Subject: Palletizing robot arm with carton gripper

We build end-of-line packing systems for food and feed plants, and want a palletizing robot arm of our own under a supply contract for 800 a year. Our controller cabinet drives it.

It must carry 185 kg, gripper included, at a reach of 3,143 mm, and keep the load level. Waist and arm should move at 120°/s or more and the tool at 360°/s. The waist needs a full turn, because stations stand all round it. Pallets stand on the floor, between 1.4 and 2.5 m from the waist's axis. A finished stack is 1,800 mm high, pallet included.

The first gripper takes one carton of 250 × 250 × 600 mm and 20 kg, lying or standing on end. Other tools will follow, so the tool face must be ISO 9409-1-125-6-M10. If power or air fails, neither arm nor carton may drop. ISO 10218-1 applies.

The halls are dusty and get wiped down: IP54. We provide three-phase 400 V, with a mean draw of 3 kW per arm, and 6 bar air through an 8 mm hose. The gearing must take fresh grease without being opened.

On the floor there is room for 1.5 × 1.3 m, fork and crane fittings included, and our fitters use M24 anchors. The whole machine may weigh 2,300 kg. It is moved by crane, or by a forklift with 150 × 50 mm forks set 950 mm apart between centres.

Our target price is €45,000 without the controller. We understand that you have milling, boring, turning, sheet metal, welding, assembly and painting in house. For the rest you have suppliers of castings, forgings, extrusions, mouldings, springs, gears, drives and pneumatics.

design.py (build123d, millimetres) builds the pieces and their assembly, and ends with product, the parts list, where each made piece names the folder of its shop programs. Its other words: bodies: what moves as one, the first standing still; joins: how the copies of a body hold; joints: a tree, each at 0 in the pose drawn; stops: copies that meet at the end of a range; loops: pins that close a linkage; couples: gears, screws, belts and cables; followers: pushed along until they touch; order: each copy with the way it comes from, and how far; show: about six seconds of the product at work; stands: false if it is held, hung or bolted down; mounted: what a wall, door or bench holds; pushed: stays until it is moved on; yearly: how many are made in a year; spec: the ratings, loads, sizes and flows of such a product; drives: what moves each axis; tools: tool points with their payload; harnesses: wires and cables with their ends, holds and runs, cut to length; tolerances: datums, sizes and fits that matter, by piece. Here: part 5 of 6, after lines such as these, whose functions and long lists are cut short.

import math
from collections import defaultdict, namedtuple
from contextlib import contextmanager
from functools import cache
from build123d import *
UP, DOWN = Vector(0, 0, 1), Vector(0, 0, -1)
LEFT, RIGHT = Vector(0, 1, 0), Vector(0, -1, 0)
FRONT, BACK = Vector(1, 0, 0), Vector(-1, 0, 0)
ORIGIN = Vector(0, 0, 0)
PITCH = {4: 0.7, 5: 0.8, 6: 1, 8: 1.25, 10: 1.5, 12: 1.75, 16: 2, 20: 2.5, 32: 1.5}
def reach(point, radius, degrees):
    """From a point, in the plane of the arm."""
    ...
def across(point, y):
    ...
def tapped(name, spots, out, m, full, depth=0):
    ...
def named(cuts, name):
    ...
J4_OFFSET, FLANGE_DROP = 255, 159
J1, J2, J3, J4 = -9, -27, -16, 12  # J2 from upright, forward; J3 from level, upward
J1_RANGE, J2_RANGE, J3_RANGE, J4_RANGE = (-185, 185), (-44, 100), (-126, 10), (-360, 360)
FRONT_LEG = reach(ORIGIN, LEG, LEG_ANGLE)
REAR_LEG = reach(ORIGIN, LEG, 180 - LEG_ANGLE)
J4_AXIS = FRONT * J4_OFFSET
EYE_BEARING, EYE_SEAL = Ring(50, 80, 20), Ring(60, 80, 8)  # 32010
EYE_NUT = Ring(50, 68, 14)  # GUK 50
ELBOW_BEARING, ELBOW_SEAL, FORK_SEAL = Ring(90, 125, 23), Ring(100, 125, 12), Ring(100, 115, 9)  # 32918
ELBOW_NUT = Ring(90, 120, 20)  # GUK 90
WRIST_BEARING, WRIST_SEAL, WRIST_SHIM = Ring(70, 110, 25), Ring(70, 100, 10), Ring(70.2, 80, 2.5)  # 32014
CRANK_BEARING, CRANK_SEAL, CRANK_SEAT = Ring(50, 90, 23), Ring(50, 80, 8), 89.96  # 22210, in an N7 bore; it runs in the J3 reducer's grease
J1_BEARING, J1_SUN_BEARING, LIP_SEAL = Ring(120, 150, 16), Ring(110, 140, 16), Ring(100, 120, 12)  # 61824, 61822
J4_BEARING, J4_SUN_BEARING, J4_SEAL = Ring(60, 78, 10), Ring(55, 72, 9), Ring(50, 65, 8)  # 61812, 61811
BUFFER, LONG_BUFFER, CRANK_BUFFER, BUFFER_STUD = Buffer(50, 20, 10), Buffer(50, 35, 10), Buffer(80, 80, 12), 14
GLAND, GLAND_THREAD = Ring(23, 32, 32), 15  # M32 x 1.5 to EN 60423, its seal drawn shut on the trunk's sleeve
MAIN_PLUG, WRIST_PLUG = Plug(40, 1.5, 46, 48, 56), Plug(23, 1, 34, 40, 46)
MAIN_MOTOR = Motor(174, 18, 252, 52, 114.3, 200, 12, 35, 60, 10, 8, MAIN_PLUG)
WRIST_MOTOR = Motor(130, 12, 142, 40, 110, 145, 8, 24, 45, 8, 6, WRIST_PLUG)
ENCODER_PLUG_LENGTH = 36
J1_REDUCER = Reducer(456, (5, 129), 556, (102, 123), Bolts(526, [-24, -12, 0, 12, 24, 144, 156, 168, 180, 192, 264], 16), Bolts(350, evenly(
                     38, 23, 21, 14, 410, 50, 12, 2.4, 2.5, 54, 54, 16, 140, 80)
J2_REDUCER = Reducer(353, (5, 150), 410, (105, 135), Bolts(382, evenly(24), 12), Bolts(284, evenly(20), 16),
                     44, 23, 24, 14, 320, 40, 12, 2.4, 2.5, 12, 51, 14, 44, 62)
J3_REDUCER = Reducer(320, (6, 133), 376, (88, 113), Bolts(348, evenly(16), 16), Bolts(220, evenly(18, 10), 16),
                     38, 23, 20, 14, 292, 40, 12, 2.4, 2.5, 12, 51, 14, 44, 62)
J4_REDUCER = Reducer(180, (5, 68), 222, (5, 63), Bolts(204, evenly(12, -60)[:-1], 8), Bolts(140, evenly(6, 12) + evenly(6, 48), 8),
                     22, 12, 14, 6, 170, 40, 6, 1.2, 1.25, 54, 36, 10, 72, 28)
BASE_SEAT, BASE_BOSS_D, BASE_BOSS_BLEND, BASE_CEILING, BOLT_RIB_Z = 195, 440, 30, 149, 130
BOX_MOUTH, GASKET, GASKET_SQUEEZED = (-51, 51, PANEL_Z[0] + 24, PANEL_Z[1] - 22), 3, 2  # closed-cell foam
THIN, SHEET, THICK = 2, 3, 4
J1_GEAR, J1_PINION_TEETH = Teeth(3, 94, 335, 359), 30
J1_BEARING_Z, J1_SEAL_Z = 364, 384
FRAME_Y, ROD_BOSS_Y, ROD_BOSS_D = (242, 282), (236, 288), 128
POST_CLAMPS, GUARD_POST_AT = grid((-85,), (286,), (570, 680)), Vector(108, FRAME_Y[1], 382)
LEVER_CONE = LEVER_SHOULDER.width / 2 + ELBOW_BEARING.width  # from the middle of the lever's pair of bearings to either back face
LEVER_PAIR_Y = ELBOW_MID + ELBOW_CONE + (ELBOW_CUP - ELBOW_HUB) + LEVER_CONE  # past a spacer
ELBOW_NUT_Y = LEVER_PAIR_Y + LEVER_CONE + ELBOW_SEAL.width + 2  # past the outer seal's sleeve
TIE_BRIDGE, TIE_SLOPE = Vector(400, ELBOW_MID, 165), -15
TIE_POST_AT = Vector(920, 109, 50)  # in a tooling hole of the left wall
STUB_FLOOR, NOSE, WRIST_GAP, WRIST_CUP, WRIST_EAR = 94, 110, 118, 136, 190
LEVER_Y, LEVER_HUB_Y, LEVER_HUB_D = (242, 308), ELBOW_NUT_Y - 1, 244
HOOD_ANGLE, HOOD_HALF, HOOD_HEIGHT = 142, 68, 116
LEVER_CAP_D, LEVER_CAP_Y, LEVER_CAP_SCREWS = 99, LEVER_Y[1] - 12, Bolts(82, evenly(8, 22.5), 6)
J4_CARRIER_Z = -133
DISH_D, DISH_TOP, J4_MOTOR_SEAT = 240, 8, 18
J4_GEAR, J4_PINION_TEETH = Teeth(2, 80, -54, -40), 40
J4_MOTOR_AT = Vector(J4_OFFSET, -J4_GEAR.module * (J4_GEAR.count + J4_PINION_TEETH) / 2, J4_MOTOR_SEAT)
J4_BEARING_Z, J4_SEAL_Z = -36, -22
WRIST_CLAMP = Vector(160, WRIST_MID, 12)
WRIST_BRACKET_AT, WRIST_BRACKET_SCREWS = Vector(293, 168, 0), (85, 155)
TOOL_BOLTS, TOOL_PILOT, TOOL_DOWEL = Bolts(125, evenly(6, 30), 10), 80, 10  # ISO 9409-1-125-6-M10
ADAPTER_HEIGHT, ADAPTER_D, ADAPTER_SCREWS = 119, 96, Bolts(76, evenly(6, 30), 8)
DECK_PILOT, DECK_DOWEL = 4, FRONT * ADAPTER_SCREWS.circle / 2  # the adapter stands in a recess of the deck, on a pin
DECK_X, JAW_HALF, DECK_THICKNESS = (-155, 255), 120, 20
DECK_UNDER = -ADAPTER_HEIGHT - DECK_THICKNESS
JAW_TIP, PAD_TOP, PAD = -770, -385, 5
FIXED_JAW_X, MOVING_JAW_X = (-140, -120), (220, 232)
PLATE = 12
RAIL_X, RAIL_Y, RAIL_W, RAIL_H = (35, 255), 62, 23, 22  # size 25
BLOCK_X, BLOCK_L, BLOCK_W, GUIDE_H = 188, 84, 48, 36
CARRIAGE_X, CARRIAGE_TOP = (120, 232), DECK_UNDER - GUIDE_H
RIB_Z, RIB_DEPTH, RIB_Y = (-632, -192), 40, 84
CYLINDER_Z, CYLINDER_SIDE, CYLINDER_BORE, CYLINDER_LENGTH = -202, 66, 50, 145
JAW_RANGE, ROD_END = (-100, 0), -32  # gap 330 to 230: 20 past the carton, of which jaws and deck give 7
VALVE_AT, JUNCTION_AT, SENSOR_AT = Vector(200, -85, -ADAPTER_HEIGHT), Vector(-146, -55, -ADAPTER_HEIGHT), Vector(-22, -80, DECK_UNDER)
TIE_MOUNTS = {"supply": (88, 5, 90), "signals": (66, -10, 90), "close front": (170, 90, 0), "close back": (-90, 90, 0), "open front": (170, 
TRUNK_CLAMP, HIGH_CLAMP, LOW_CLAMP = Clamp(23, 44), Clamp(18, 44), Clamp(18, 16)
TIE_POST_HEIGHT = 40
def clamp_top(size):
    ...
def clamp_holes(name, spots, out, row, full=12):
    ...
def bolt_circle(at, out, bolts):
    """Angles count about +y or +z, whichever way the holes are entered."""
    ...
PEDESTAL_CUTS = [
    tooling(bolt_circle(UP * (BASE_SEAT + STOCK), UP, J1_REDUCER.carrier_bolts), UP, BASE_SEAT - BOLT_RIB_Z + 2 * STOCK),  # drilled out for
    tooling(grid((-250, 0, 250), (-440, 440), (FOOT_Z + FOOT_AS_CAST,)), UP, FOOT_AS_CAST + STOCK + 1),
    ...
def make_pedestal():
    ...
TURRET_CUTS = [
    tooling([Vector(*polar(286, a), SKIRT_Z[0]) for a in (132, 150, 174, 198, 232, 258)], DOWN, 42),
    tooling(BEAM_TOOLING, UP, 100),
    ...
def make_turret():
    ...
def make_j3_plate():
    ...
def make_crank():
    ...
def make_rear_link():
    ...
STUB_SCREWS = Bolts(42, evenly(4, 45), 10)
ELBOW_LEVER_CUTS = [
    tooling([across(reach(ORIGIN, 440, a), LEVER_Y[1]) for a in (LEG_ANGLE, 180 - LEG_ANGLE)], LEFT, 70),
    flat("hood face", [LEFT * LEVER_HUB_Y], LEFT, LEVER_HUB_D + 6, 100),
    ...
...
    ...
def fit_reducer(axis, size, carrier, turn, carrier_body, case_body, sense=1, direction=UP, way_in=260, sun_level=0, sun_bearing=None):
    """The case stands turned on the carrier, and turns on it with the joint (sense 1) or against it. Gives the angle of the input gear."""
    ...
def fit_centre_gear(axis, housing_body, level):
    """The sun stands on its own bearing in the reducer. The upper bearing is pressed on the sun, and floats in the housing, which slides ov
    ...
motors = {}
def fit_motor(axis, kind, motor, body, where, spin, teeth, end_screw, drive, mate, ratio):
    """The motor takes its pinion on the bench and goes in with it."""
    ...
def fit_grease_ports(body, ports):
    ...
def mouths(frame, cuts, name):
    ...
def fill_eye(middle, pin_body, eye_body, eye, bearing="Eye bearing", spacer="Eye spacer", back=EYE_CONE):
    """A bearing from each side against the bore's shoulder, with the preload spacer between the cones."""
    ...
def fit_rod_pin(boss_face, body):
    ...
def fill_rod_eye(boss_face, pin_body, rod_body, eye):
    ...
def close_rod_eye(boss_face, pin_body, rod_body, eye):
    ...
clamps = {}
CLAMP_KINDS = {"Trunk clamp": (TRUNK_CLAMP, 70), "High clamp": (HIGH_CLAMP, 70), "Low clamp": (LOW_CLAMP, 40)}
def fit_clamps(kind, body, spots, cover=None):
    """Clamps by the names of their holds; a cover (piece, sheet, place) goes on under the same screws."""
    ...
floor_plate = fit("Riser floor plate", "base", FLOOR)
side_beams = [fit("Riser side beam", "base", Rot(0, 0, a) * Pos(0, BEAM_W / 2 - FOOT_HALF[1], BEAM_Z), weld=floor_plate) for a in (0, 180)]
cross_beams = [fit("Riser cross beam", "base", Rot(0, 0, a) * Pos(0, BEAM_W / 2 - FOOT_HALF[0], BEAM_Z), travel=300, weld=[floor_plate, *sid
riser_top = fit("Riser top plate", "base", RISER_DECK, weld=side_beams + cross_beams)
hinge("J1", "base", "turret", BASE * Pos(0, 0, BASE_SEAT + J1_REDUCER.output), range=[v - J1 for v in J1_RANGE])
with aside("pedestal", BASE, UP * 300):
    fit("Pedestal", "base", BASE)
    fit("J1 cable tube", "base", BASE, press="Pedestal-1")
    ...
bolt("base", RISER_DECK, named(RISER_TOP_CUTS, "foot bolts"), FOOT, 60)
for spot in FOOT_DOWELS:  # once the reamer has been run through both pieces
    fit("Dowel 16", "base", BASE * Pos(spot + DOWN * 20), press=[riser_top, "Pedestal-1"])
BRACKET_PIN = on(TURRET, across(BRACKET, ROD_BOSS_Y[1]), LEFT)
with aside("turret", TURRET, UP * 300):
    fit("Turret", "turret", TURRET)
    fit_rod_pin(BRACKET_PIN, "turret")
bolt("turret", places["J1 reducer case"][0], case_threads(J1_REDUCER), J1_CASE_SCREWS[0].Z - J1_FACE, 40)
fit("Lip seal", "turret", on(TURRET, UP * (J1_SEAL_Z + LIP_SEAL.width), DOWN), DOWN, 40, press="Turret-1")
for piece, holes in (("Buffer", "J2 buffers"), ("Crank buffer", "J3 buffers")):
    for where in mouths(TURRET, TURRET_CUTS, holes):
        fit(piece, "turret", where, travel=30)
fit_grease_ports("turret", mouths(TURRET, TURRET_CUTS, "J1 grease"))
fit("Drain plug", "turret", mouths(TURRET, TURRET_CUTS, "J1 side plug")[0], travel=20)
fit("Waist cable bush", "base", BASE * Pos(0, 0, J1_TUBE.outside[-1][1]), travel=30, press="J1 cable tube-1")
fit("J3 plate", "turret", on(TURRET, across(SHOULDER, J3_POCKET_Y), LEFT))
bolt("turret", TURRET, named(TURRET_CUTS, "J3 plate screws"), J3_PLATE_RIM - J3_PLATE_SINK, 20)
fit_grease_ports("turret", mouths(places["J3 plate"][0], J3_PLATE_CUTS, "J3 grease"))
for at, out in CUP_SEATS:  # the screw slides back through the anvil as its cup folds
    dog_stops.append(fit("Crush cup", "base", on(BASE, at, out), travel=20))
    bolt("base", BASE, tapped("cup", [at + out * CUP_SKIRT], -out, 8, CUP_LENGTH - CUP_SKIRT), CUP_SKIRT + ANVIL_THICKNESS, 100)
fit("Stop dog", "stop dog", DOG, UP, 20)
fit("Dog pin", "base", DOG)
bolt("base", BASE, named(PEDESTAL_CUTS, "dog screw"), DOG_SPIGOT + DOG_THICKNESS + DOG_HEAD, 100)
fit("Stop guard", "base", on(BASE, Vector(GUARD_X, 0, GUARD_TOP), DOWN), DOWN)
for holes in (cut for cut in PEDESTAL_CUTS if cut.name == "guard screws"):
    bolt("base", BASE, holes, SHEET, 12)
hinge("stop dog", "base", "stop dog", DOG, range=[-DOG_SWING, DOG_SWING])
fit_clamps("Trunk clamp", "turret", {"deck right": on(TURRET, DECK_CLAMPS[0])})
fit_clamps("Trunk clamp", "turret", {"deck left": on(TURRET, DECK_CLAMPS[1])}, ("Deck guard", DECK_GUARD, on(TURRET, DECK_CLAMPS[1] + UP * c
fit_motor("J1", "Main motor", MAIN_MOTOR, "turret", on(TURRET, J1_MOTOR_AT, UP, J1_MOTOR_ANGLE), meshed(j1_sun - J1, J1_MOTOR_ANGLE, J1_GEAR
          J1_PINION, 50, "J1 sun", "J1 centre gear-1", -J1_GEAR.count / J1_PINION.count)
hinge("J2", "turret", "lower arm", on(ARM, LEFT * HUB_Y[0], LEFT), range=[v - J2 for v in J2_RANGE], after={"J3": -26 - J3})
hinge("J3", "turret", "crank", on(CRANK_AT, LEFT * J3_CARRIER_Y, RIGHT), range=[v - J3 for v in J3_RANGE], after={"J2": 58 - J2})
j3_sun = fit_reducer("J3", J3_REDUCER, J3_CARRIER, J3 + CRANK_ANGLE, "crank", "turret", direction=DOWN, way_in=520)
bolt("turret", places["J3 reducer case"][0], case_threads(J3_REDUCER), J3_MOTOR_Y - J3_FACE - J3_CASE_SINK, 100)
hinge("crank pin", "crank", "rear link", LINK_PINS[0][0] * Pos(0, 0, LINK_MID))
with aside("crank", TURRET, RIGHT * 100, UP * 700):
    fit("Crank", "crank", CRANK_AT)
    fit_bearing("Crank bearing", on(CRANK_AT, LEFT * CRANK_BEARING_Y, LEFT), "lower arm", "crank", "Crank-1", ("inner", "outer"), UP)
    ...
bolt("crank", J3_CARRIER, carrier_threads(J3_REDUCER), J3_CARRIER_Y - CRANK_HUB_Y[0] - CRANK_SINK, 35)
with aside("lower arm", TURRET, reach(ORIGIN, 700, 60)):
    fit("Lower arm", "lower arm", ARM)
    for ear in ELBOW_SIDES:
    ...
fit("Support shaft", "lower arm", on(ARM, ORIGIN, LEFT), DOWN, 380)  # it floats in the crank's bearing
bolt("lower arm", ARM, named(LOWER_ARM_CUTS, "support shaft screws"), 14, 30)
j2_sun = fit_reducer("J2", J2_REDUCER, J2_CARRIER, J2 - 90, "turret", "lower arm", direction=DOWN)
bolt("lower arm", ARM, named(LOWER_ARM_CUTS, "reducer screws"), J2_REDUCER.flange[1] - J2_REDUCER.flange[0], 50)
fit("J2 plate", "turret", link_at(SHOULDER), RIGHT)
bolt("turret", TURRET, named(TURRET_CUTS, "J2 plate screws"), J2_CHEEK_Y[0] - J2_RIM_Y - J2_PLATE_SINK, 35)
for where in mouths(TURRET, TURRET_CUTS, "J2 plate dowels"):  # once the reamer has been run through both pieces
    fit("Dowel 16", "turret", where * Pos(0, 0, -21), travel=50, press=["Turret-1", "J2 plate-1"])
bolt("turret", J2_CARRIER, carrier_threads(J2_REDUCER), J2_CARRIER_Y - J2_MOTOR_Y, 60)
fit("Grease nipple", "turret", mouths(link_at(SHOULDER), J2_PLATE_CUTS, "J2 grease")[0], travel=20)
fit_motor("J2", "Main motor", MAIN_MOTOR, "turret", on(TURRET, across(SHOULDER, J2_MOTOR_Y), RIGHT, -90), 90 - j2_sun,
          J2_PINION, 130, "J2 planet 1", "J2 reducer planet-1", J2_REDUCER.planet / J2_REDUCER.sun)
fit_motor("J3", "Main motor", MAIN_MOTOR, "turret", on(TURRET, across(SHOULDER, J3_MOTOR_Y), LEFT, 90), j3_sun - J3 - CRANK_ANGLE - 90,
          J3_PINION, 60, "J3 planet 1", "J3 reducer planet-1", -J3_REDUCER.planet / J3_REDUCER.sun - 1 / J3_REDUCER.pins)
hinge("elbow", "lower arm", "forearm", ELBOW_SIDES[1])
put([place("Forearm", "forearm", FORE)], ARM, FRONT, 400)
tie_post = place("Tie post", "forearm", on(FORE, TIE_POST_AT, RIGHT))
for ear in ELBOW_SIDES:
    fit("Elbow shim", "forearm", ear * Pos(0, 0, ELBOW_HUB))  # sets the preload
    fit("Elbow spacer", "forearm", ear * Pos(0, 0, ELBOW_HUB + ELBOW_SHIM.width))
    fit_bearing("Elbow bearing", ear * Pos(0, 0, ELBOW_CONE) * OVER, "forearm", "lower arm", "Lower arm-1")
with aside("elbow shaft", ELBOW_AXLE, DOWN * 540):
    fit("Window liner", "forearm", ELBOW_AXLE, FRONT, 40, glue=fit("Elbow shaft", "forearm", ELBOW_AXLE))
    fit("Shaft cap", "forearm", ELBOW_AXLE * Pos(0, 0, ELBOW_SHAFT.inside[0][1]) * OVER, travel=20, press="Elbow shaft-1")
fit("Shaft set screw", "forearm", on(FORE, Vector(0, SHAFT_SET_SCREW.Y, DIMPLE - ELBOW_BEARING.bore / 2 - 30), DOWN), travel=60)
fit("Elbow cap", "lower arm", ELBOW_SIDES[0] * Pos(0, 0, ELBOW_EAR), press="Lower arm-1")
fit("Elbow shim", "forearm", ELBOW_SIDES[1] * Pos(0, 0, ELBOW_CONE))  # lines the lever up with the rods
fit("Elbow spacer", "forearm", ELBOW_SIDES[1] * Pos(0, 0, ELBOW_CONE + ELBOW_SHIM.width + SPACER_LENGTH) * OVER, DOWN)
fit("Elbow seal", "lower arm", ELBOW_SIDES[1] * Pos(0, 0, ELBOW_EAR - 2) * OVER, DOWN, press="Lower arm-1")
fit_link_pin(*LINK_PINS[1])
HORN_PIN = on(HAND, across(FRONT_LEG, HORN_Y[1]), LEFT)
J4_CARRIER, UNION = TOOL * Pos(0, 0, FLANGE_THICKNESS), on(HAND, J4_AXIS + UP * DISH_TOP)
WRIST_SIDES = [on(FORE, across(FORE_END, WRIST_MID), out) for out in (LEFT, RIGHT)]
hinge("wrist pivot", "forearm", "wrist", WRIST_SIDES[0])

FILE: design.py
hinge("J4", "wrist", "flange", J4_CARRIER, range=[v - J4 for v in J4_RANGE])

with aside("wrist", HAND, FRONT * 300):
    fit("Wrist housing", "wrist", HAND)
    for ear in WRIST_SIDES:
        fit("Wrist seal", "wrist", ear * Pos(0, 0, WRIST_GAP + 2), press="Wrist housing-1")
    with aside("J4 gearing", HAND, DOWN * 150):
        j4_sun = fit_reducer("J4", J4_REDUCER, J4_CARRIER, -J4, "flange", "wrist", -1, sun_level=J4_CARRIER_Z, sun_bearing=J4_SUN_BEARING)
        fit_centre_gear("J4", "wrist", J4_BEARING_Z)
    bolt("wrist", HAND, named(WRIST_HOUSING_CUTS, "reducer screws"), J4_REDUCER.flange[1] - J4_REDUCER.flange[0] - J4_CASE_SINK, 60)
    with aside("tool flange", HAND, DOWN * 200):
        fit("Tool flange", "flange", TOOL)
        fit("Diamond pin", "flange", TOOL * Pos(TOOL_BOLTS.circle / 2, 0, -10), DOWN, press="Tool flange-1")
        fit("J4 cable tube", "flange", TOOL, press="Tool flange-1")
        fit("Drain plug", "flange", mouths(TOOL, TOOL_FLANGE_CUTS, "J4 grease")[0], travel=20)
    bolt("flange", J4_CARRIER, carrier_threads(J4_REDUCER), FLANGE_THICKNESS - TOOL_FLANGE_SINK, 30)
    fit("J4 seal", "wrist", on(HAND, J4_AXIS + UP * (J4_SEAL_Z + J4_SEAL.width), DOWN), DOWN, 50, press="Wrist housing-1")
    union = put([place("Rotary union stator", "wrist", UNION), place("Rotary union rotor", "flange", UNION * Rot(0, 0, J4))], UNION, UP, 70)
    bolt("wrist", HAND, named(WRIST_HOUSING_CUTS, "union screws"), 6, 16)
    fit_motor("J4", "Wrist motor", WRIST_MOTOR, "wrist", on(HAND, J4_MOTOR_AT), meshed(j4_sun + J4, -90, J4_GEAR.count, J4_PINION.count),
              J4_PINION, 35, "J4 sun", "J4 centre gear-1", -J4_GEAR.count / J4_PINION.count)
    fit_rod_pin(HORN_PIN, "wrist")
    fit_grease_ports("wrist", mouths(HAND, WRIST_HOUSING_CUTS, "J4 grease"))
    fit_clamps("Low clamp", "wrist", {"wrist": on(HAND, WRIST_CLAMP, UP, -90)})
    fit("Wrist bracket", "wrist", on(HAND, WRIST_BRACKET_AT + LEFT * SHEET, RIGHT), DOWN)
    bolt("wrist", HAND, named(WRIST_HOUSING_CUTS, "bracket screws"), SHEET, 12)
for ear in WRIST_SIDES:
    fit_bearing("Wrist bearing", ear * Pos(0, 0, WRIST_CONE) * OVER, "forearm", "wrist", "Wrist housing-1")
    fit("Wrist shim", "forearm", ear * Pos(0, 0, WRIST_CONE))  # sets the preload
    fit("Wrist stub", "forearm", ear)
    bolt("forearm", ear, tapped("stub", bolt_circle(UP * STUB_FLOOR, UP, STUB_SCREWS), UP, STUB_SCREWS.m, 27), STUB_END - WRIST_STUB_SINK - STUB_FLOOR, 90)
    fit("Wrist cap", "wrist", ear * Pos(0, 0, WRIST_EAR), press="Wrist housing-1")

# The levelling loops: the upper rod goes on the horn, the lever on the elbow shaft and into that rod, the lower rod last.
FRONT_PIN, REAR_PIN = on(LEVER, across(FRONT_LEG, LEVER_Y[0]), RIGHT), on(LEVER, across(REAR_LEG, ROD_BOSS_Y[1]), LEFT)
LEVER_HUB = on(LEVER, LEFT * LEVER_PAIR_Y, LEFT)
UPPER_EYES = [(HORN_PIN, "wrist", "upper rod", "Upper rod-1"), (FRONT_PIN, "lever", "upper rod", "Upper rod-1")]
LOWER_EYES = [(BRACKET_PIN, "turret", "lower rod", "Lower rod-1"), (REAR_PIN, "lever", "lower rod", "Lower rod-1")]
hinge("lever pivot", "forearm", "lever", LEVER_HUB)
hinge("bracket pin", "turret", "lower rod", BRACKET_PIN * Pos(0, 0, ROD_PAIR))
hinge("lever pin", "lever", "upper rod", FRONT_PIN * Pos(0, 0, ROD_PAIR))
with aside("upper rod", TURRET, LEFT * 150):
    fit("Upper rod", "upper rod", UPPER_ROD)
    for eye in UPPER_EYES:
        fill_rod_eye(*eye)
with aside("elbow lever", TURRET, LEFT * 150):
    fit("Elbow lever", "lever", LEVER)
    fill_eye(LEVER_HUB, "forearm", "lever", "Elbow lever-1", "Elbow bearing", "Lever spacer", LEVER_CONE)
    for turn in (FLOOR, OVER):
        fit("Elbow seal", "lever", LEVER_HUB * turn * Pos(0, 0, -LEVER_CONE - 1 - ELBOW_SEAL.width), DOWN, press="Elbow lever-1")
    fit("Grease nipple", "lever", mouths(LEVER, ELBOW_LEVER_CUTS, "grease port")[0], travel=20)
    for pin in (FRONT_PIN, REAR_PIN):
        fit_rod_pin(pin, "lever")
    fit("Lever cap", "lever", on(LEVER, across(FRONT_LEG, LEVER_CAP_Y), LEFT), travel=30)
    bolt("lever", LEVER, named(ELBOW_LEVER_CUTS, "cap screws"), THICK, 16)
fit("Lever sleeve", "forearm", LEVER_HUB * Pos(0, 0, LEVER_CONE))
fit("Elbow locknut", "forearm", on(FORE, LEFT * ELBOW_NUT_Y, LEFT))
fit("Elbow cable bush", "forearm", on(FORE, LEFT * ELBOW_SHAFT_END, LEFT), travel=30, press="Elbow shaft-1")
with aside("lower rod", TURRET, LEFT * 150):
    fit("Lower rod", "lower rod", LOWER_ROD)
    for eye in LOWER_EYES:
        fill_rod_eye(*eye)
    for where in mouths(LOWER_ROD, LOWER_ROD_CUTS, "eye plugs"):
        fit("Eye plug", "lower rod", where, travel=20)
for eye in UPPER_EYES + LOWER_EYES:
    close_rod_eye(*eye)

# The harness's clamps and covers. The clamps are halves that close over the laid harness, and the covers follow it
fit("Guard post", "turret", on(TURRET, GUARD_POST_AT, LEFT))
fit_clamps("High clamp", "turret", {name: on(TURRET, spot, LEFT) for name, spot in zip(("post foot", "post"), POST_CLAMPS)},
           ("Post guard", POST_GUARD, on(TURRET, LEFT * (GUARD_POST_AT.Y + GUARD_POST_LENGTH + THICK), RIGHT)))
bolt("turret", TURRET, named(TURRET_CUTS, "guard post screw"), GUARD_POST_LENGTH + THICK, 80)
ON_ROD = [on(LOWER_ROD, spot, LEFT, -90) for spot in ROD_CLAMP_SPOTS]
fit_clamps("High clamp", "lower rod", {"rod foot": ON_ROD[0], "rod head": ON_ROD[3]})
for spot in COVER_SPOTS:
    fit("Clamp cover", "lower rod", on(LOWER_ROD, spot, LEFT, -90), travel=40)
bolt("lower rod", LOWER_ROD, named(LOWER_ROD_CUTS, "cover screws"), THIN, 16)
fit_clamps("Low clamp", "lower rod", {"rod low": ON_ROD[1], "rod high": ON_ROD[2]}, ("Rod cover", ROD_COVER, on(LOWER_ROD, LEFT * (ROD_CLAMP_SPOTS[0].Y + clamp_top(LOW_CLAMP) + THIN), RIGHT)))
HOOD_CLAMP = on(HOOD, Vector(HOOD_CLAMP_X, 0, HOOD_HEIGHT - THIN), DOWN, -90)
with aside("cable hood", HOOD, UP * 150):
    fit("Hood plate", "lever", HOOD)
    fit("Cable hood", "lever", on(HOOD, UP * HOOD_HEIGHT, DOWN), DOWN, weld="Hood plate-1")  # TIG
    clamps["hood"] = {"by": fit("Low clamp", "lever", HOOD_CLAMP, travel=30), "at": point(HOOD_CLAMP, UP * LOW_CLAMP.height), "along": way(HOOD_CLAMP, LEFT)}
    bolt("lever", HOOD_CLAMP, clamp_holes("clamp", [ORIGIN], DOWN, FRONT), THIN, 40)
    put([place("Clamp nut", "lever", HOOD_CLAMP * Pos(x, 0, clamp_top(LOW_CLAMP))) for x in CLAMP_PAIR], HOOD_CLAMP, UP, 20)
bolt("lever", LEVER, named(ELBOW_LEVER_CUTS, "hood screws"), SHEET, 16)
panel_gasket = fit("Panel gasket", "base", PANEL * Pos(0, 0, THICK + GASKET_SQUEEZED - GASKET), DOWN, 40, glue="Pedestal-1")  # self-adhesive
with aside("connector panel", PANEL, DOWN * 100):
    fit("Connector panel", "base", PANEL)
    sockets = [fit("Panel socket", "base", PANEL * Pos(spot), DOWN) for spot in SOCKETS]
    fit("Battery box", "base", PANEL * Pos(BATTERY_AT), DOWN)
    for holes in ("socket screws", "battery box screws"):
        bolt("base", PANEL, named(CONNECTOR_PANEL_CUTS, holes), 4, 8)
    fit("Toothed lock washer", "base", PANEL * Pos(EARTH_STUD + DOWN * EARTH_WASHER.width), DOWN, 20)
    [earth_stud] = bolt("base", PANEL, named(CONNECTOR_PANEL_CUTS, "earth stud"), EARTH_WASHER.width, 12)
    fit("Earth nut", "base", PANEL * Pos(EARTH_STUD + UP * (THICK + 1)), travel=20)  # over the ring lug, on bare metal
    fit("Air inlet", "base", PANEL * Pos(AIR_INLET), DOWN)
    fit("Air inlet nut", "base", PANEL * Pos(*AIR_INLET, THICK))
bolt("base", BASE, named(PEDESTAL_CUTS, "panel screws"), THICK + GASKET_SQUEEZED, 16)

# The gripper.
DECK, CARRIAGE = TOOL * Pos(0, 0, DECK_UNDER), TOOL * Pos(0, 0, MOVING_JAW_TOP)
FIXED, MOVING = on(TOOL, FRONT * FIXED_JAW_X[0], FRONT), on(TOOL, FRONT * MOVING_JAW_X[0], FRONT)
CYLINDER, PUSHER = FIXED * Pos(0, CYLINDER_Z, 0), on(TOOL, UP * CYLINDER_Z, BACK)
SENSOR = on(TOOL, SENSOR_AT + Vector(0, -18 - THICK, -55 - 2 * THICK), LEFT)
joints.append({"name": "jaw", "type": "slide", "on": "flange", "moves": "jaw", "at": point(TOOL, BLOCK_X, 0, CARRIAGE_TOP), "axis": way(TOOL, FRONT), "range": JAW_RANGE})


def fit_gussets(piece, cuts, body, corner, out, top, side):
    """top, side: grip and length of the screws"""
    for y in (-GUSSET_Y, GUSSET_Y):
        where = on(TOOL, across(corner, y) - out * PLATE / 2, out, 180 * (out == LEFT))
        fit(piece, body, where, RIGHT, 40)
        for holes, screw in zip(cuts, (top, side)):
            bolt(body, where, holes, *screw)


fit("Gripper adapter", "flange", TOOL, DOWN)
bolt("flange", TOOL, named(TOOL_FLANGE_CUTS, "tool screws"), 18, 30)
with aside("gripper", TOOL, DOWN * 200):
    fit("Gripper deck", "flange", DECK)
    fit("Diamond pin", "flange", TOOL * Pos(DECK_DOWEL + UP * (ADAPTER.start + 10)) * OVER, DOWN, press="Gripper deck-1")
    runners = [on(TOOL, Vector(BLOCK_X, y, DECK_UNDER), DOWN) for y in (-RAIL_Y, RAIL_Y)]
    put([place("Guide rail", "flange", runner * Pos(-BLOCK_X, 0, 0)) for runner in runners], TOOL, DOWN)
    bolt("flange", DECK, named(GRIPPER_DECK_CUTS, "rail screws"), RAIL_H - RAIL_SINK, 25)
    put([place("Guide block", "jaw", runner) for runner in runners], TOOL, FRONT)
    with aside("moving jaw", TOOL, DOWN * 100):
        fit("Moving jaw", "jaw", MOVING)
        for y in (-RIB_Y, RIB_Y):
            fit("Jaw rib", "jaw", on(TOOL, Vector(MOVING_JAW_X[1], y + PLATE / 2, 0), RIGHT), FRONT)
        bolt("jaw", MOVING, named(MOVING_JAW_CUTS, "rib screws"), RIB_DEPTH, 50)
        fit("Jaw carriage", "jaw", CARRIAGE)
        bolt("jaw", MOVING, named(MOVING_JAW_CUTS, "carriage screws"), PLATE, 25)
        fit_gussets("Moving gusset", MOVING_GUSSET_CUTS, "jaw", Vector(MOVING_JAW_X[0], 0, MOVING_JAW_TOP), LEFT, (PLATE, 25), (PLATE, 25))
        fit("Jaw pad", "jaw", MOVING * Pos(0, 0, -PAD), DOWN, glue="Moving jaw-1")
    for runner in runners:
        bolt("jaw", runner, BLOCK_THREADS, PLATE, 20)
    with aside("fixed jaw", TOOL, DOWN * 100):
        fit("Fixed jaw", "flange", FIXED)
        cylinder = put([place("Cylinder barrel", "flange", CYLINDER), place("Cylinder rod", "jaw", CYLINDER)], CYLINDER, DOWN)
        bolt("flange", CYLINDER, CYLINDER_THREADS, FIXED_JAW_THICKNESS, 35)
        fit("Jaw pad", "flange", FIXED * Pos(0, 0, FIXED_JAW_THICKNESS), glue="Fixed jaw-1")
        fit("Floating joint", "jaw", CYLINDER * Pos(0, 0, ROD_TIP), travel=30)
        fit("Push rod", "jaw", PUSHER, DOWN, 30)
        for piece, spot, turn in zip(("Check valve", "Pilot tee"), CYLINDER_PORTS, (90, -90)):
            fit(piece, "flange", on(CYLINDER, spot, LEFT, turn), travel=20)
    bolt("flange", FIXED, named(FIXED_JAW_CUTS, "deck screws"), DECK_THICKNESS - 9, 30)
    bolt("jaw", PUSHER, PUSH_ROD_CUTS[0], PLATE, 30)
    fit_gussets("Fixed gusset", FIXED_GUSSET_CUTS, "flange", Vector(FIXED_JAW_X[1], 0, DECK_UNDER), RIGHT, (DECK_THICKNESS, 30), (FIXED_JAW_THICKNESS, 30))
    fit("Sensor bracket", "flange", on(TOOL, SENSOR_AT, DOWN))
    bolt("flange", DECK, named(GRIPPER_DECK_CUTS, "sensor bracket screws"), THICK, 12)
    fit("Carton sensor", "flange", SENSOR, travel=30)
    bolt("flange", SENSOR, SENSOR_THREADS, THICK, 12)
    fit("Jaw valve", "flange", TOOL * Pos(VALVE_AT))
    bolt("flange", DECK, named(GRIPPER_DECK_CUTS, "valve screws"), 31, 40)
    for spot in VALVE_PORTS:
        fit("Flow control", "flange", on(TOOL, VALVE_AT + spot, FRONT, 90), travel=20)
    fit("Junction box", "flange", TOOL * Pos(JUNCTION_AT))
    bolt("flange", DECK, named(GRIPPER_DECK_CUTS, "junction box screws"), 3, 12)
    mounts = {name: on(TOOL, Vector(x, y, -ADAPTER_HEIGHT), UP, turn) for name, (x, y, turn) in TIE_MOUNTS.items()}
    ties = {name: {"tie": fit("Tie mount", "flange", where, travel=20, glue="Gripper deck-1"), "at": point(where, 0, 0, 9), "along": way(where, FRONT)} for name, where in mounts.items()}
bolt("flange", TOOL, named(ADAPTER_CUTS, "deck screws"), DECK_THICKNESS - DECK_PILOT, 35)


# ---------------------------------------------------------------- wiring
# The controller stands in a cabinet of its own; everything ends at the two panel sockets. Its stop circuit
# opens the contactors of the servo amplifiers and the brake supply, so that all four spring brakes close.
#   400 V 3~, servo amplifiers: J1, J2, J3 at 1.65 N m/A take 23 A each (67 A for a second), in single 6 mm2 cores that bear the waist's twist;
#     J4 5 A (20 A), in a screened cable of 0.75 mm2; a PE core to each motor
#   24 V, brake outputs: 1.3 A for J1, J2 and J3, each in a cable of its own; 0.8 A for J4, in two cores of its motor cable
#   5 V, encoder inputs: 0.3 A each, a screened cable with a twisted serial pair; 6 V from the battery box keeps the counts
#   24 V, tool inputs and outputs, fused at 2 A, in a screened cable: two valve coils, two jaw switches, carton sensor, pressure switch
#   air, 6 bar: inlet, rotary union, valve with its regulator (5.5 bar), cylinder. A check valve in the cylinder's closing port keeps
#     the grip if the supply fails or a hose bursts; only pressure on the opening port, through the pilot hose, releases it
# Socket 1 takes J1 and J2, socket 2 J3, J4 and the tool. Turret and wrist are earthed by their motors' PE cores, the base by a stud in the panel.
# Tool signals and air go on through the rotary union, from its stator to the leads of its rotor.
# Every screen is clamped all round to the shells of its plug and of the panel socket.
# The trunks leave the sealed connector box through glands, in closed sleeves, and their loops turn inside the pedestal.
# They hang 800 long on the waist's axis (230 degrees a metre at most); the bundle in the elbow shaft is laid without twist
# at J3 = -58, and turns 68 degrees each way over 330. The least that one of their cables bears is 248 degrees a metre.

TOOL_CORES = {"24V": "brown", "0V": "blue", "CLOSE": "white", "OPEN": "black", "CLOSED": "grey", "OPENED": "pink", "CARTON": "violet", "AIR OK": "orange"}


def spot_on(frame, at, along):
    return {"at": point(frame, at), "along": way(frame, along)}


def end(copy, by, frame, at, out, **more):
    return {"on": copy, "by": by, "at": point(frame, at), "out": way(frame, out), **more}


def along(frame, *spots):
    return [point(frame, *spot) for spot in spots]


def motor_ends(axis, motor):
    unit, plug = motors[axis], motor.plug
    return {axis + " power": end(unit["by"][0], f"M{plug.thread} 6", unit["at"], power_socket(motor) + Vector(plug.standoff, 0, -plug.length), DOWN, drawn=unit["power"]),
            axis + " encoder": end(unit["cap"], "M12 8", unit["at"], encoder_socket(motor) + FRONT * ENCODER_PLUG_LENGTH, FRONT, drawn=unit["signal"])}


def panel_end(k):
    return end("Connector panel-1", "heavy-duty 32", PANEL, Vector(*SOCKETS[k], 14), UP, drawn=sockets[k], amps=40, keyed="coding pins", fitted_in_place=True)


def cable(kind, start, finish, cores, first_pin=1, far_pin=1):
    """cores: net, colour, amps"""
    return {"kind": kind, "from": start, "to": finish, "cores": [[net, str(first_pin + k), str(far_pin + k), colour, amps] for k, (net, colour, amps) in enumerate(cores)]}


def phase_cores(axis, amps):
    return [(axis + " U", "brown", amps), (axis + " V", "black", amps), ("PE", "green-yellow", 0), (axis + " W", "grey", amps)]


def brake_cores(axis, amps):
    return [(axis + " BRAKE+", "red", amps), (axis + " BRAKE-", "white", amps)]


def encoder_cable(axis, first_pin):
    cores = [("5V", "red 0.5 mm2", 0.3), ("GND", "black 0.5 mm2", 0.3), (axis + " DATA+", "green", 0.02), (axis + " DATA-", "yellow", 0.02), ("6V", "orange", 0.01), ("6V GND", "grey", 0.01)]
    return cable("6x0.25 screened robot cable", "panel", axis + " encoder", cores, first_pin + 6)


def main_motor_wires(axis, first_pin):
    return [[net, f"panel.{first_pin + k}", f"{axis} power.{k + 1}", f"6 mm2 flex 600 V {colour}", amps] for k, (net, colour, amps) in enumerate(phase_cores(axis, 23))]


def main_motor_cables(axis, first_pin):
    return [cable("2x0.5 robot cable 600 V", "panel", axis + " power", brake_cores(axis, 1.3), first_pin + 4, 5), encoder_cable(axis, first_pin)]


def wrist_motor_cables(first_pin):
    return [cable("6x0.75 screened robot cable 600 V", "panel", "J4 power", phase_cores("J4", 5) + brake_cores("J4", 0.8), first_pin), encoder_cable("J4", first_pin)]


def tool_cable(start, finish, nets=TOOL_CORES, first_pin=1, kind="screened robot cable"):
    return cable(f"{len(nets)}x0.25 {kind}", start, finish, [(net, TOOL_CORES[net], 0.2) for net in nets], first_pin)


def hose(start, finish, d=8):
    return {"kind": "blue PU hose", "d": d, "from": start, "to": finish}


def battery_wires():
    """To both encoders of a socket."""
    return [wire for pin in (11, 23) for wire in (["6V", "battery.1", f"panel.{pin}", "0.25 mm2 orange", 0.01], ["6V GND", "battery.2", f"panel.{pin + 1}", "0.25 mm2 grey", 0.01])]


def battery_end(x):
    return end("Battery box-1", "ferrule", PANEL, Vector(x, BATTERY_AT[1], 8), UP)


def closed_last(hold):
    """The trunk is drawn back through it as the panel goes on."""
    return {**hold, "after": "@connector panel"}


def single(name, start, finish, what, *route):
    """One cable or hose of the gripper; its route lists free lengths, points and tie mounts."""
    return {"name": name, "ends": {"a": start, "b": finish}, "holds": {step: ties[step] for step in route if isinstance(step, str)},
            "runs": [["a", *(point(TOOL, *step) if isinstance(step, tuple) else step for step in route), "b"]], "cables": [what]}


def gland(k):
    """The cable is threaded first, then stripped and put on the box's terminals."""
    return end("Junction box-1", "ferrule", TOOL, JUNCTION_AT + Vector(37, *JUNCTION_GLANDS[k]), FRONT, pitch=1.6)


def valve_port(x, y, by="fitting"):
    return end("Jaw valve-1", by, TOOL, VALVE_AT + Vector(x, y, 18), FRONT * math.copysign(1, x))

def fitting(piece, k=0, at=UP * FITTING_HEIGHT, out=UP):
    return end(f"{piece}-{k + 1}", "fitting", places[piece][k], at, out)


ROTOR_END = FLANGE_DROP + DISH_TOP - 45
ON_DECK = 8 - ADAPTER_HEIGHT
harnesses = [
    {"name": "Waist", "after": panel_gasket,
     "ends": {"panel": panel_end(0), "battery": battery_end(-5), "earth": end(earth_stud, "ring M6", PANEL, EARTH_STUD + UP * THICK, FRONT, row=way(PANEL)),
              **motor_ends("J1", MAIN_MOTOR), **motor_ends("J2", MAIN_MOTOR)},
     "holds": {"gland": closed_last(glands[0]), "base low": closed_last(clamps["base low"]), "deck right": clamps["deck right"],
               "J1 branch": spot_on(TURRET, Vector(-130, -300, 490), BACK), "J2 branch": spot_on(TURRET, Vector(260, -370, 490), FRONT)},
     "runs": [{"via": ["battery", 225, *along(BASE, (-495, -262, -215), (-490, -265, -125)), "panel"], "cover": "sleeve"},
              ["earth", 130, *along(BASE, (-520, -225, -142), (-497, -232, -115)), "panel"],
              {"via": ["panel", 155, "gland", 51, "base low"], "cover": "sleeve"},
              {"via": ["base low", 1550, *along(BASE, (-235, -235, -160), (-195, -200, -310), (-100, -115, -405), (-5, -25, -290), (0, -18, 150), (3, -18, 380)), *along(TURRET, (40, -85, 462)), "deck right"], "cover": "sleeve"},
              {"via": ["deck right", 295, *along(TURRET, (20, -280, 470)), "J1 branch"], "cover": "sleeve"},
              {"via": ["deck right", 345, *along(TURRET, (110, -320, 465)), "J2 branch"], "cover": "sleeve"},
              {"via": ["J1 branch", 150, "J1 power"], "cover": "sleeve"},
              ["J1 branch", 300, *along(TURRET, (-205, -305, 560), (-205, -300, 680)), "J1 encoder"],
              {"via": ["J2 branch", 180, "J2 power"], "cover": "sleeve"},
              ["J2 branch", 340, *along(TURRET, (350, -430, 470), (380, -540, 480)), "J2 encoder"]],
     "wires": battery_wires() + main_motor_wires("J1", 1) + main_motor_wires("J2", 13) + [["PE", "panel.25", "earth.1", "6 mm2 flex green-yellow"]],
     "cables": main_motor_cables("J1", 1) + main_motor_cables("J2", 13)},
    {"name": "Arm", "after": panel_gasket,
     "ends": {"panel": panel_end(1), "battery": battery_end(5), **motor_ends("J3", MAIN_MOTOR), **motor_ends("J4", WRIST_MOTOR),
              "inlet": end("Air inlet-1", "fitting", PANEL, Vector(*AIR_INLET, 18), UP),
              "union air": end(union[0], "fitting", UNION, Vector(-12, 0, 34), UP), "union": end(union[0], "M12 8", UNION, Vector(10, 0, 34), UP, keyed="coding and label")},
     "holds": {"gland": closed_last(glands[1]), "base high": closed_last(clamps["base high"]),
               **{name: clamps[name] for name in ("deck left", "post foot", "post", "rod foot", "rod low", "rod high", "rod head", "hood", "wrist")},
               "root tie": {"tie": "Forearm-1", **spot_on(FORE, reach(TIE_BRIDGE, 17, TIE_SLOPE + 90), reach(ORIGIN, 1, TIE_SLOPE))},
               "nose tie": {"tie": tie_post, **spot_on(FORE, TIE_POST_AT + RIGHT * (TIE_POST_HEIGHT + 11), reach(ORIGIN, 1, TIE_SLOPE))},
               "J3 branch": spot_on(TURRET, Vector(260, 370, 490), FRONT), "J4 branch": spot_on(HAND, Vector(378, -10, 40), RIGHT)},
     "runs": [{"via": ["battery", 320, *along(BASE, (-495, -226, -215), (-490, -195, -120), (-490, -215, -45)), "panel"], "cover": "sleeve"},
              {"via": ["panel", 150, "gland", 51, "base high"], "cover": "orange sleeve"},
              ["inlet", 165, "gland"],
              {"via": ["base high", 1650, *along(BASE, (-225, -205, -60), (-215, -90, -290), (-115, -25, -400), (-5, 15, -290), (0, 18, 150), (3, 18, 380)), *along(TURRET, (20, 90, 462)), "deck left"], "cover": "orange sleeve"},
              {"via": ["deck left", 355, *along(TURRET, (60, 285, 455), (150, 325, 468)), "J3 branch"], "cover": "sleeve"},
              {"via": ["J3 branch", 190, "J3 power"], "cover": "sleeve"},
              ["J3 branch", 335, *along(TURRET, (340, 430, 470), (364, 550, 480)), "J3 encoder"],
              {"via": ["deck left", 310, *along(TURRET, (15, 275, 448), (-55, 322, 475)), "post foot", 111, "post"], "cover": "orange braid"},
              {"via": ["post", 545, *along(TURRET, (-100, 400, 810), (-135, 455, 950)), "rod foot"], "cover": "grey sleeve"},
              {"via": ["rod foot", 137, "rod low", 603, "rod high", 137, "rod head"], "cover": "grey braid"},
              {"via": ["rod head", 730, *along(LEVER, (-520, 410, 300), (-480, 425, 390), (-370, 432, 330)), "hood"], "cover": "grey sleeve"},
              {"via": ["hood", 1062, *along(LEVER, (-40, 415, 31)), *along(FORE, (0, 320, 0), (-5, 94, -8), (22, 26, 42), (90, 28, 150), (220, 36, 198)), "root tie",
                       545, "nose tie", 585, *along(FORE, (1100, 40, -10), (1290, 50, 5)), "wrist"], "cover": "orange braid"},
              {"via": ["wrist", 265, *along(HAND, (320, 60, 50)), "J4 branch"], "cover": "grey sleeve"},
              ["J4 branch", 140, "J4 power"],
              ["J4 branch", 245, *along(HAND, (400, -70, 80), (405, -94, 150)), "J4 encoder"],
              ["wrist", 315, *along(HAND, (235, 75, 70), (245, 60, 135), (243, 10, 125)), "union air"],
              ["wrist", 350, *along(HAND, (255, 85, 80), (267, 65, 160), (265, 10, 150)), "union"]],
     "wires": battery_wires() + main_motor_wires("J3", 1),
     "cables": main_motor_cables("J3", 1) + wrist_motor_cables(13) + [tool_cable("panel", "union", first_pin=25), hose("inlet", "union air")]},
    single("Tool signals", end(union[1], "lead", TOOL, Vector(-9, 0, ROTOR_END), DOWN), end("Junction box-1", "M12 8", TOOL, JUNCTION_AT + Vector(37, *JUNCTION_GLANDS[3]), FRONT),
           tool_cable("a", "b", kind="grey cable"), 420, (-8, -8, -30), (-6, 45, -72), (35, 88, -66), (68, 48, -96), "signals", 180, (30, -68, -92)),
    single("Tool air", end(union[1], "lead", TOOL, Vector(9, 0, ROTOR_END), DOWN), valve_port(-50, 12), hose("a", "b"),
           390, (8, -8, -30), (6, 45, -74), (48, 78, -98), "supply", 125, (100, -55, ON_DECK)),
    single("Valve", gland(0), valve_port(-50, -12, "lead"), tool_cable("a", "b", ["24V", "0V", "CLOSE", "OPEN", "AIR OK"], kind="grey cable"), 265, (20, -95, ON_DECK)),
    single("Sensor", gland(1), end("Carton sensor-1", "lead", SENSOR, Vector(0, 14, 16), UP), tool_cable("a", "b", ["24V", "0V", "CARTON"], kind="grey cable"),
           325, (-70, -85, -105), (-55, -140, -125), (-60, -120, -175), (-55, -45, -205)),
    single("Jaw switches", gland(2), end(cylinder[0], "lead", CYLINDER, Vector(CYLINDER_SIDE / 2 + 5, 0, -40), FRONT), tool_cable("a", "b", ["24V", "0V", "CLOSED", "OPENED"], kind="grey cable"),
           330, (-80, 0, -70), (-130, 90, -100), (-180, 85, -160)),
    single("Jaw close air", fitting("Flow control"), fitting("Check valve"), hose("a", "b"), 300, (315, -30, -100), (260, 75, ON_DECK), "close front", 270, "close back", 165, (-150, 60, -95)),
    single("Jaw open air", fitting("Flow control", 1), fitting("Pilot tee"), hose("a", "b"), 370, (335, -35, -100), (270, 92, ON_DECK), "open front", 290, "open back", 240, (-230, 60, -95)),
    single("Pilot air", *(fitting(piece, 0, PILOT_PORT, FRONT) for piece in ("Pilot tee", "Check valve")), hose("a", "b", 4), 80),
]

# ---------------------------------------------------------------- list of pieces

YELLOW, GREY, BLACK = "#f2cb05 paint", "#38393d paint", "#141414 paint"
IRON, CAST_ALUMINIUM, ALUMINIUM = "ductile iron", "aluminium A356", "aluminium 6061-T6"  # the foundry stress relieves the iron; the A356 is solution treated and aged to T6 before it is machined
SHAFT_STEEL, GEAR_STEEL, C45, S235, S355, DC01 = "alloy steel 42CrMo4", "case-hardening steel 16MnCr5", "steel C45", "mild steel S235", "structural steel S355", "steel DC01"
WEAR_STEEL = "wear steel 450 HB"
pieces = {}


def made(material, finish, *names):
    pieces.update({name: {"folder": name.lower().replace(" ", "_"), "material": material, "finish": finish} for name in names})


def bought(name, what, finish, grams, material="steel", threads=(), **more):
    pieces[name] = {"bought": what, "finish": finish, "material": material, "grams": grams, **({"threads": list(threads)} if threads else {}), **more}


def thread(d, pitch, start, end, male=True):
    return [{"male": male, "d": d, "pitch": pitch, "from": list(start), "to": list(end)}]


def threads_of(holes):
    return [t for spot in holes.spots for t in thread(holes.thread, PITCH[holes.thread], spot, spot - holes.out * holes.full, False)]


def ports(spots, out):
    return [t for spot in spots for t in thread(PORT_D, PORT_PITCH, spot, spot - out * (PORT_DEPTH + 1), False)]


made(S235, "#232427 paint", "Riser floor plate", "Riser side beam", "Riser cross beam", "Riser top plate", "Fork pocket")
made(S355, "#232427 paint", "Fork bar")
made(IRON, GREY, "Pedestal")
made(IRON, YELLOW, "Turret", "J2 plate", "Lower arm", "Crank", "Rear link")
made(CAST_ALUMINIUM, YELLOW, "Forearm", "Elbow lever", "Lower rod", "Upper rod", "Wrist housing")
made(ALUMINIUM, YELLOW, "J3 plate")
made(SHAFT_STEEL, "steel", "Support shaft", "Elbow shaft", "Wrist stub")
made(SHAFT_STEEL, "blackened steel", "Link pin", "Rod pin")
made(C45, "blackened steel", "J1 cable tube", "J4 cable tube", "Elbow spacer", "Lever sleeve", "Link spacer", "Tool flange", "Dog pin", "Push rod", "Guard post")
made(SHAFT_STEEL, "steel", "Eye spacer", "Lever spacer", "Link washer")
made(C45, "steel", "Link shim")
made(WEAR_STEEL, "blackened steel", "Stop dog")
made(S235, "blackened steel", "Crush cup")
made(ALUMINIUM, "#161616 paint", "Elbow cap", "Wrist cap", "Gripper adapter")
made(S235, GREY, "Connector panel")
made(S235, BLACK, "Lever cap")
made(S235, YELLOW, "Post guard")
made(DC01, GREY, "Stop guard")
made(DC01, YELLOW, "Deck guard", "Clamp cover", "Rod cover", "Hood plate", "Cable hood", "Wrist bracket")
made(S235, "zinc steel", "Sensor bracket")
made(ALUMINIUM, "aluminium", "Gripper deck", "Fixed jaw", "Moving jaw", "Jaw carriage", "Jaw rib", "Fixed gusset", "Moving gusset")
made("rubber NR", "#4e2a2c plastic", "Jaw pad")
made("rubber NBR", "black rubber", "Eye cap")
made("foam", "black rubber", "Panel gasket")
for name, size, pitch in (("Rod pin", ROD_PIN, 1.5), ("Elbow shaft", ELBOW_SHAFT, 2), ("Push rod", PUSH_ROD, 1.5)):
    pieces[name]["threads"] = thread(size.outside[-1][0], pitch, UP * size.outside[-2][1], UP * size.outside[-1][1])

for axis, size, what, grams in (
        ("J1", J1_REDUCER, "hollow cycloidal reducer RV-500C class, ratio 51, rated 4900 N m, peak 12250 N m", (44000, 42000, 1500, 12500, 3000)),
        ("J2", J2_REDUCER, "cycloidal reducer RV-700N class, ratio 170, rated 7000 N m, peak 17500 N m", (28000, 34000, 1200, 9300, 2400)),
        ("J3", J3_REDUCER, "cycloidal reducer RV-500N class, ratio 171, rated 4900 N m, peak 12250 N m", (19500, 25000, 1100, 7000, 2400)),
        ("J4", J4_REDUCER, "hollow cycloidal reducer RV-50C class, ratio 27.7, rated 490 N m, peak 1225 N m", (7000, 4600, 120, 1150, 240))):
    for part, weight in zip(("case", "carrier", "bearing", "disc", "planet"), grams):
        holes = carrier_threads(size) if part == "carrier" else case_threads(size) if part == "case" and axis in ("J1", "J3") else None
        bought(f"{axis} reducer {part}", what, BLACK if part == "case" else "blackened steel" if part == "carrier" else "steel", weight, threads=threads_of(holes) if holes else ())
for axis, grams in (("J1", (3300, 300, 200)), ("J4", (400, 50, 35))):
    for part, weight in zip(("reducer sun", "sun bearing inner", "sun bearing outer"), grams):
        bought(f"{axis} {part}", pieces[axis + " reducer case"]["bought"], "steel", weight)
for name, teeth, grams in (("J1 pinion", J1_PINION, 2050), ("J2 pinion", J2_PINION, 910), ("J3 pinion", J3_PINION, 700), ("J4 pinion", J4_PINION, 850),
                           ("J1 centre gear", J1_GEAR, 9350), ("J4 centre gear", J4_GEAR, 1850)):
    bought(name, f"{name}, spur, module {teeth.module}, {teeth.count} teeth, keyed, case hardened to 60 HRC, bore and flanks ground to ISO 1328 grade 5", "steel", grams, GEAR_STEEL)

for kind, motor, what, grams in (
        ("Main motor", MAIN_MOTOR, "AC servo motor 400 V 5.5 kW 4000 rpm, 38 N m, peak 110 N m, with 24 V brake 70 N m and absolute encoder", (15500, 3800, 8000, 3200, 60, 300)),
        ("Wrist motor", WRIST_MOTOR, "AC servo motor 400 V 2.5 kW 4000 rpm, 8 N m, peak 32 N m, with 24 V brake 12 N m and absolute encoder", (5000, 1200, 2300, 1300, 50, 160))):
    bought(kind + " stator", what, BLACK, grams[0], threads=thread(motor.plug.thread, motor.plug.pitch, power_socket(motor), power_socket(motor) + FRONT * 14))
    bought(kind + " winding", what, "copper", grams[1], "copper")
    bought(kind + " rotor", what, "steel", grams[2], threads=threads_of(shaft_thread(motor)))
    bought(kind + " brake", what, "zinc steel", grams[3])
    bought(kind + " encoder", what, "green plastic", grams[4], "FR4")
    bought(kind + " cap", what, "#c8202f plastic", grams[5], "PBT-GF30", thread(12, 1, encoder_socket(motor), encoder_socket(motor) + FRONT * 9))
O_RINGS = {"Main motor": o_ring_groove(MAIN_MOTOR), "Wrist motor": o_ring_groove(WRIST_MOTOR),
           "Carrier": carrier_groove(J1_REDUCER), "J2 carrier": carrier_groove(J2_REDUCER), "Flange": carrier_groove(J4_REDUCER),
           "J1 case": case_groove(J1_REDUCER), "J2 case": case_groove(J2_REDUCER), "J3 case": case_groove(J3_REDUCER), "J4 case": case_groove(J4_REDUCER)}
for name, groove in O_RINGS.items():
    bought(name + " O-ring", f"O-ring {groove.bore + 1:.0f} x {cord(groove):.0f} NBR", "black rubber", 4, "rubber NBR")
for kind, plug, amps, grams in (("Main motor", MAIN_PLUG, 70, 380), ("Wrist motor", WRIST_PLUG, 28, 140)):
    bought(kind + " plug", f"M{plug.thread} angled power plug with screen clamp, 6 pins, 630 V {amps} A", "black plastic", grams, "zinc", thread(plug.thread, plug.pitch, ORIGIN, UP * 15, False))
bought("Encoder plug", "M12 screened plug, 8 pins", "black plastic", 25, "zinc", thread(12, 1, ORIGIN, UP * 10, False))

for kind, what, rings, grams in (("Eye", "tapered roller bearing 32010, 50 x 80 x 20", ("cone", "cup"), 370), ("Elbow", "tapered roller bearing 32918, 90 x 125 x 23", ("cone", "cup"), 820),
                                 ("Wrist", "tapered roller bearing 32014, 70 x 110 x 25", ("cone", "cup"), 850), ("Crank", "spherical roller bearing 22210 E, 50 x 90 x 23", ("inner", "outer"), 630),
                                 ("J1 gear", "ball bearing 61824, 120 x 150 x 16", ("inner", "outer"), 560), ("J4 gear", "ball bearing 61812, 60 x 78 x 10", ("inner", "outer"), 110)):
    for part, share in zip(rings, (0.6, 0.4)):
        bought(f"{kind} bearing {part}", what, "steel", round(share * grams))
for name, size in (("Eye seal", EYE_SEAL), ("Elbow seal", ELBOW_SEAL), ("Fork seal", FORK_SEAL), ("Wrist seal", WRIST_SEAL), ("Crank seal", CRANK_SEAL), ("Lip seal", LIP_SEAL), ("J4 seal", J4_SEAL)):
    bought(name, "radial shaft seal DIN 3760, {} x {} x {} NBR".format(*size), "black rubber", round(size.d * size.width / 20), "rubber NBR")
bought("Shaft cap", "end cap VK 62 x 8, NBR on steel", "black rubber", 30)
bought("Elbow shim", "shim ring DIN 988, 90 x 100, graded about 2.5", "steel", 29)
bought("Wrist shim", "shim ring DIN 988, 70 x 80, graded about 2.5", "steel", 23)
bought("Toothed lock washer", "serrated lock washer DIN 6798 A, 6.4", "zinc steel", 0.4, "spring steel")
bought("Eye locknut", "self-locking bearing nut with nylon ring GUK, M50 x 1.5", "steel", 140, threads=thread(50, 1.5, ORIGIN, UP * EYE_NUT.width, False))
bought("Elbow locknut", "self-locking bearing nut with nylon ring GUK, M90 x 2", "steel", 660, threads=thread(90, 2, ORIGIN, UP * ELBOW_NUT.width, False))
for name, size, grams in (("Buffer", BUFFER, 85), ("Long buffer", LONG_BUFFER, 118), ("Crank buffer", CRANK_BUFFER, 600)):
    bought(name, f"solid polyurethane stop buffer {size.d} x {size.height}, 90 Shore A, with steel stud M{size.m}", "black rubber", grams, "TPU", thread(size.m, PITCH[size.m], ORIGIN, DOWN * BUFFER_STUD))
bought("Cable gland", "cable gland M32 x 1.5 for 18 to 25 mm, IP68, with sealing washer", "nickel", 95, "brass", thread(GLAND.d, PITCH[GLAND.d], ORIGIN, DOWN * GLAND_THREAD))
bought("Diamond pin", "hardened diamond locating pin with press-fit shank, 10 x 20", "steel", 11)
bought("Eyebolt", "lifting eyebolt DIN 580, M20", "blackened steel", 450, threads=thread(20, 2.5, ORIGIN, DOWN * 30))
bought("Grease nipple", "grease nipple DIN 71412, M10", "zinc steel", 9, threads=thread(10, 1.5, ORIGIN, DOWN * 8))
bought("Drain plug", "hexagon socket sealing plug M10 x 1.5, coated with sealant", "blackened steel", 5, threads=thread(10, 1.5, ORIGIN, DOWN * 10))
bought("Eye plug", "hexagon socket sealing plug M6 x 1, coated with sealant", "blackened steel", 1, threads=thread(6, 1, ORIGIN, DOWN * 8))
bought("Shaft set screw", "dog point set screw ISO 4028, M12 x 30", "blackened steel", 19, threads=thread(12, 1.75, ORIGIN, DOWN * 24))
for name, (size, _) in CLAMP_KINDS.items():
    bought(name, f"padded split cable clamp, bore {size.bore}, height {size.height}", "#f2cb05 plastic", 20 + size.height, "PA6")
bought("Tie mount", "self-adhesive cable tie mount 19 x 19", "black plastic", 1, "PA6")
bought("Window liner", "polyurethane edge protection strip, 3 thick, with rounded edges", "black rubber", 9, "TPU")
bought("Tie post", "push-in stand-off cable tie mount for an 8 mm hole, 40 high", "black plastic", 8, "PA6")  # it holds by barbs
for name, tube in (("Waist cable bush", J1_TUBE), ("Elbow cable bush", ELBOW_SHAFT)):
    bought(name, f"push-in cable protection bush for a {tube.inside[-1][0]} mm bore", "black plastic", 12, "PA6")  # it holds by ribs
bought("Panel socket", "heavy-duty modular bulkhead socket with flange gasket, IP65, size 16B, 500 V, 40 A power and 10 A signal contacts", "aluminium", 280, "aluminium")
bought("Battery box", "gasketed encoder backup battery box with four 1.5 V D cells, 6 V, and a 0.5 A resettable fuse", "black plastic", 720, "ABS")
bought("Air inlet", "bulkhead push-in fitting for 8 mm hose, M16 x 1", "nickel", 35, "brass", thread(16, 1, ORIGIN, UP * 18))
bought("Air inlet nut", "thin nut M16 x 1", "nickel", 6, "brass", thread(16, 1, ORIGIN, UP * 5, False))
for name, grams in (("Rotary union stator", 320), ("Rotary union rotor", 280)):
    bought(name, "rotary union with one air way and slip ring, 8 x 2 A 24 V", "aluminium", grams, "aluminium")
bought("Guide rail", "linear guide rail HGR25, 220 long", "steel", 700)
bought("Guide block", "linear guide ball block HGL25CA", "steel", 420, threads=threads_of(BLOCK_THREADS))
for name, finish, grams, threads in (("Cylinder barrel", "aluminium", 950, threads_of(CYLINDER_THREADS) + ports(CYLINDER_PORTS, LEFT)), ("Cylinder rod", "steel", 450, threads_of(ROD_THREAD))):
    bought(name, "pneumatic cylinder ISO 21287, bore 50, stroke 100, 5.5 bar, with two 24 V jaw switches", finish, grams, finish, threads)
bought("Floating joint", "self-aligning rod coupler M10, 4 degrees and 2 mm", "zinc steel", 210, threads=thread(10, 1.5, ORIGIN, DOWN * 15) + threads_of(COUPLER_THREAD))
for name, what, grams in (("Check valve", "pilot-operated check valve G1/8 with manual release, for 8 mm hose, pilot 4 mm", 45), ("Pilot tee", "push-in run tee G1/8, for 8 and 4 mm hose", 22),
                          ("Flow control", "one-way flow control fitting G1/8, for 8 mm hose", 28)):
    bought(name, what, "nickel", grams, "brass", thread(PORT_D, PORT_PITCH, ORIGIN, DOWN * PORT_DEPTH))
bought("Jaw valve", "5/2 bistable solenoid valve 24 V 1 W with regulator and pressure switch", "black plastic", 260, "aluminium", ports(VALVE_PORTS, FRONT))
bought("Junction box", "junction box IP65 with terminals, three glands and an M12 socket", "#e4e4ea plastic", 240, "PC")
bought("Carton sensor", "diffuse photoelectric sensor 24 V PNP", "#b9b9b4 plastic", 30, "PBT-GF30", threads_of(SENSOR_THREADS))
pieces.update({name: {"bought": "ISO4762 " + name.split()[1], "finish": "blackened steel"} for name in places if name.startswith("Screw ")})
pieces.update({"Dowel 16": {"bought": "ISO2338 16x40"},
               "Clamp nut": {"bought": "ISO4032 M6"}, "Earth nut": {"bought": "ISO4032 M6"}})


def copies(name, piece):
    return [where * piece for where in places[name]]


if __name__ == "__main__":
    assembly = Compound(children=[
        *copies("Riser floor plate", make_riser_floor_plate()),  # Riser floor plate
        *copies("Riser side beam", make_riser_side_beam()),  # Riser side beam
        *copies("Riser cross beam", make_riser_cross_beam()),  # Riser cross beam
        *copies("Riser top plate", make_riser_top_plate()),  # Riser top plate
        *copies("Pedestal", make_pedestal()),  # Pedestal
        *copies("J1 cable tube", make_j1_cable_tube()),  # J1 cable tube
        *copies("J1 reducer carrier", reducer_carrier(J1_REDUCER, J1_SUN_BEARING)),  # J1 reducer carrier
        *copies("J1 reducer case", reducer_case(J1_REDUCER, [case_threads(J1_REDUCER)])),  # J1 reducer case
        *copies("J1 reducer bearing", reducer_bearing(J1_REDUCER)),  # J1 reducer bearing
        *copies("J1 reducer planet", reducer_planet(J1_REDUCER)),  # J1 reducer planet
        *copies("J1 reducer disc", reducer_disc(J1_REDUCER)),  # J1 reducer disc

        *copies("J1 reducer sun", reducer_sun(J1_REDUCER, BASE_SEAT, J1_GEAR_BLANK, J1_GEAR_KEY, (J1_BEARING_Z, J1_BEARING), J1_SUN_BEARING, LIP_SEAL)),  # J1 reducer sun
        *copies("J1 sun bearing inner", race(J1_SUN_BEARING, outer=False)),  # J1 sun bearing inner
        *copies("J1 sun bearing outer", race(J1_SUN_BEARING, outer=True)),  # J1 sun bearing outer
        *copies("J1 case O-ring", o_ring(O_RINGS["J1 case"])),  # J1 case O-ring
        *copies("Carrier O-ring", o_ring(O_RINGS["Carrier"])),  # Carrier O-ring
        *copies("J1 centre gear", make_j1_centre_gear()),  # J1 centre gear
        *copies("J1 gear bearing inner", race(J1_BEARING, outer=False)),  # J1 gear bearing inner
        *copies("J1 gear bearing outer", race(J1_BEARING, outer=True)),  # J1 gear bearing outer
        *copies("Cable gland", make_cable_gland()),  # Cable gland
        *copies("Trunk clamp", cable_clamp(TRUNK_CLAMP)),  # Trunk clamp
        *copies("Fork bar", make_fork_bar()),  # Fork bar
        *copies("Fork pocket", make_fork_pocket()),  # Fork pocket
        *copies("Eyebolt", make_eyebolt()),  # Eyebolt
        *copies("Dowel 16", dowel(16, 40)),  # Dowel 16
        *copies("Turret", make_turret()),  # Turret
        *copies("Lip seal", lip_seal(LIP_SEAL)),  # Lip seal
        *copies("Rod pin", make_rod_pin()),  # Rod pin
        *copies("Buffer", buffer(BUFFER)),  # Buffer
        *copies("Crank buffer", buffer(CRANK_BUFFER)),  # Crank buffer
        *copies("Grease nipple", make_grease_nipple()),  # Grease nipple
        *copies("Drain plug", set_screw(10, 10)),  # Drain plug
        *copies("Waist cable bush", cable_bush(J1_TUBE)),  # Waist cable bush
        *copies("J3 plate", make_j3_plate()),  # J3 plate
        *copies("Crush cup", make_crush_cup()),  # Crush cup
        *copies("Stop dog", make_stop_dog()),  # Stop dog
        *copies("Dog pin", make_dog_pin()),  # Dog pin
        *copies("Stop guard", make_stop_guard()),  # Stop guard
        *copies("Deck guard", make_deck_guard()),  # Deck guard
        *copies("Main motor rotor", motor_rotor(MAIN_MOTOR)),  # Main motor rotor
        *copies("Main motor stator", motor_stator(MAIN_MOTOR)),  # Main motor stator
        *copies("Main motor winding", motor_winding(MAIN_MOTOR)),  # Main motor winding
        *copies("Main motor brake", motor_brake(MAIN_MOTOR)),  # Main motor brake
        *copies("Main motor encoder", motor_encoder(MAIN_MOTOR)),  # Main motor encoder
        *copies("Main motor cap", motor_cap(MAIN_MOTOR)),  # Main motor cap
        *copies("Main motor O-ring", o_ring(O_RINGS["Main motor"])),  # Main motor O-ring
        *copies("J1 pinion", make_j1_pinion()),  # J1 pinion
        *copies("Main motor plug", power_plug(MAIN_PLUG)),  # Main motor plug
        *copies("Encoder plug", make_encoder_plug()),  # Encoder plug
        *copies("J3 reducer carrier", reducer_carrier(J3_REDUCER)),  # J3 reducer carrier
        *copies("J3 reducer case", reducer_case(J3_REDUCER, [case_threads(J3_REDUCER)])),  # J3 reducer case
        *copies("J3 reducer bearing", reducer_bearing(J3_REDUCER)),  # J3 reducer bearing
        *copies("J3 reducer planet", reducer_planet(J3_REDUCER)),  # J3 reducer planet
        *copies("J3 reducer disc", reducer_disc(J3_REDUCER)),  # J3 reducer disc
        *copies("J3 case O-ring", o_ring(O_RINGS["J3 case"])),  # J3 case O-ring
        *copies("Crank", make_crank()),  # Crank
        *copies("Crank bearing inner", spherical_race(CRANK_BEARING, outer=False)),  # Crank bearing inner
        *copies("Crank bearing outer", spherical_race(CRANK_BEARING, outer=True)),  # Crank bearing outer
        *copies("Crank seal", lip_seal(CRANK_SEAL)),  # Crank seal
        *copies("Rear link", make_rear_link()),  # Rear link
        *copies("Eye bearing cone", cone(EYE_BEARING)),  # Eye bearing cone
        *copies("Eye bearing cup", cup(EYE_BEARING)),  # Eye bearing cup
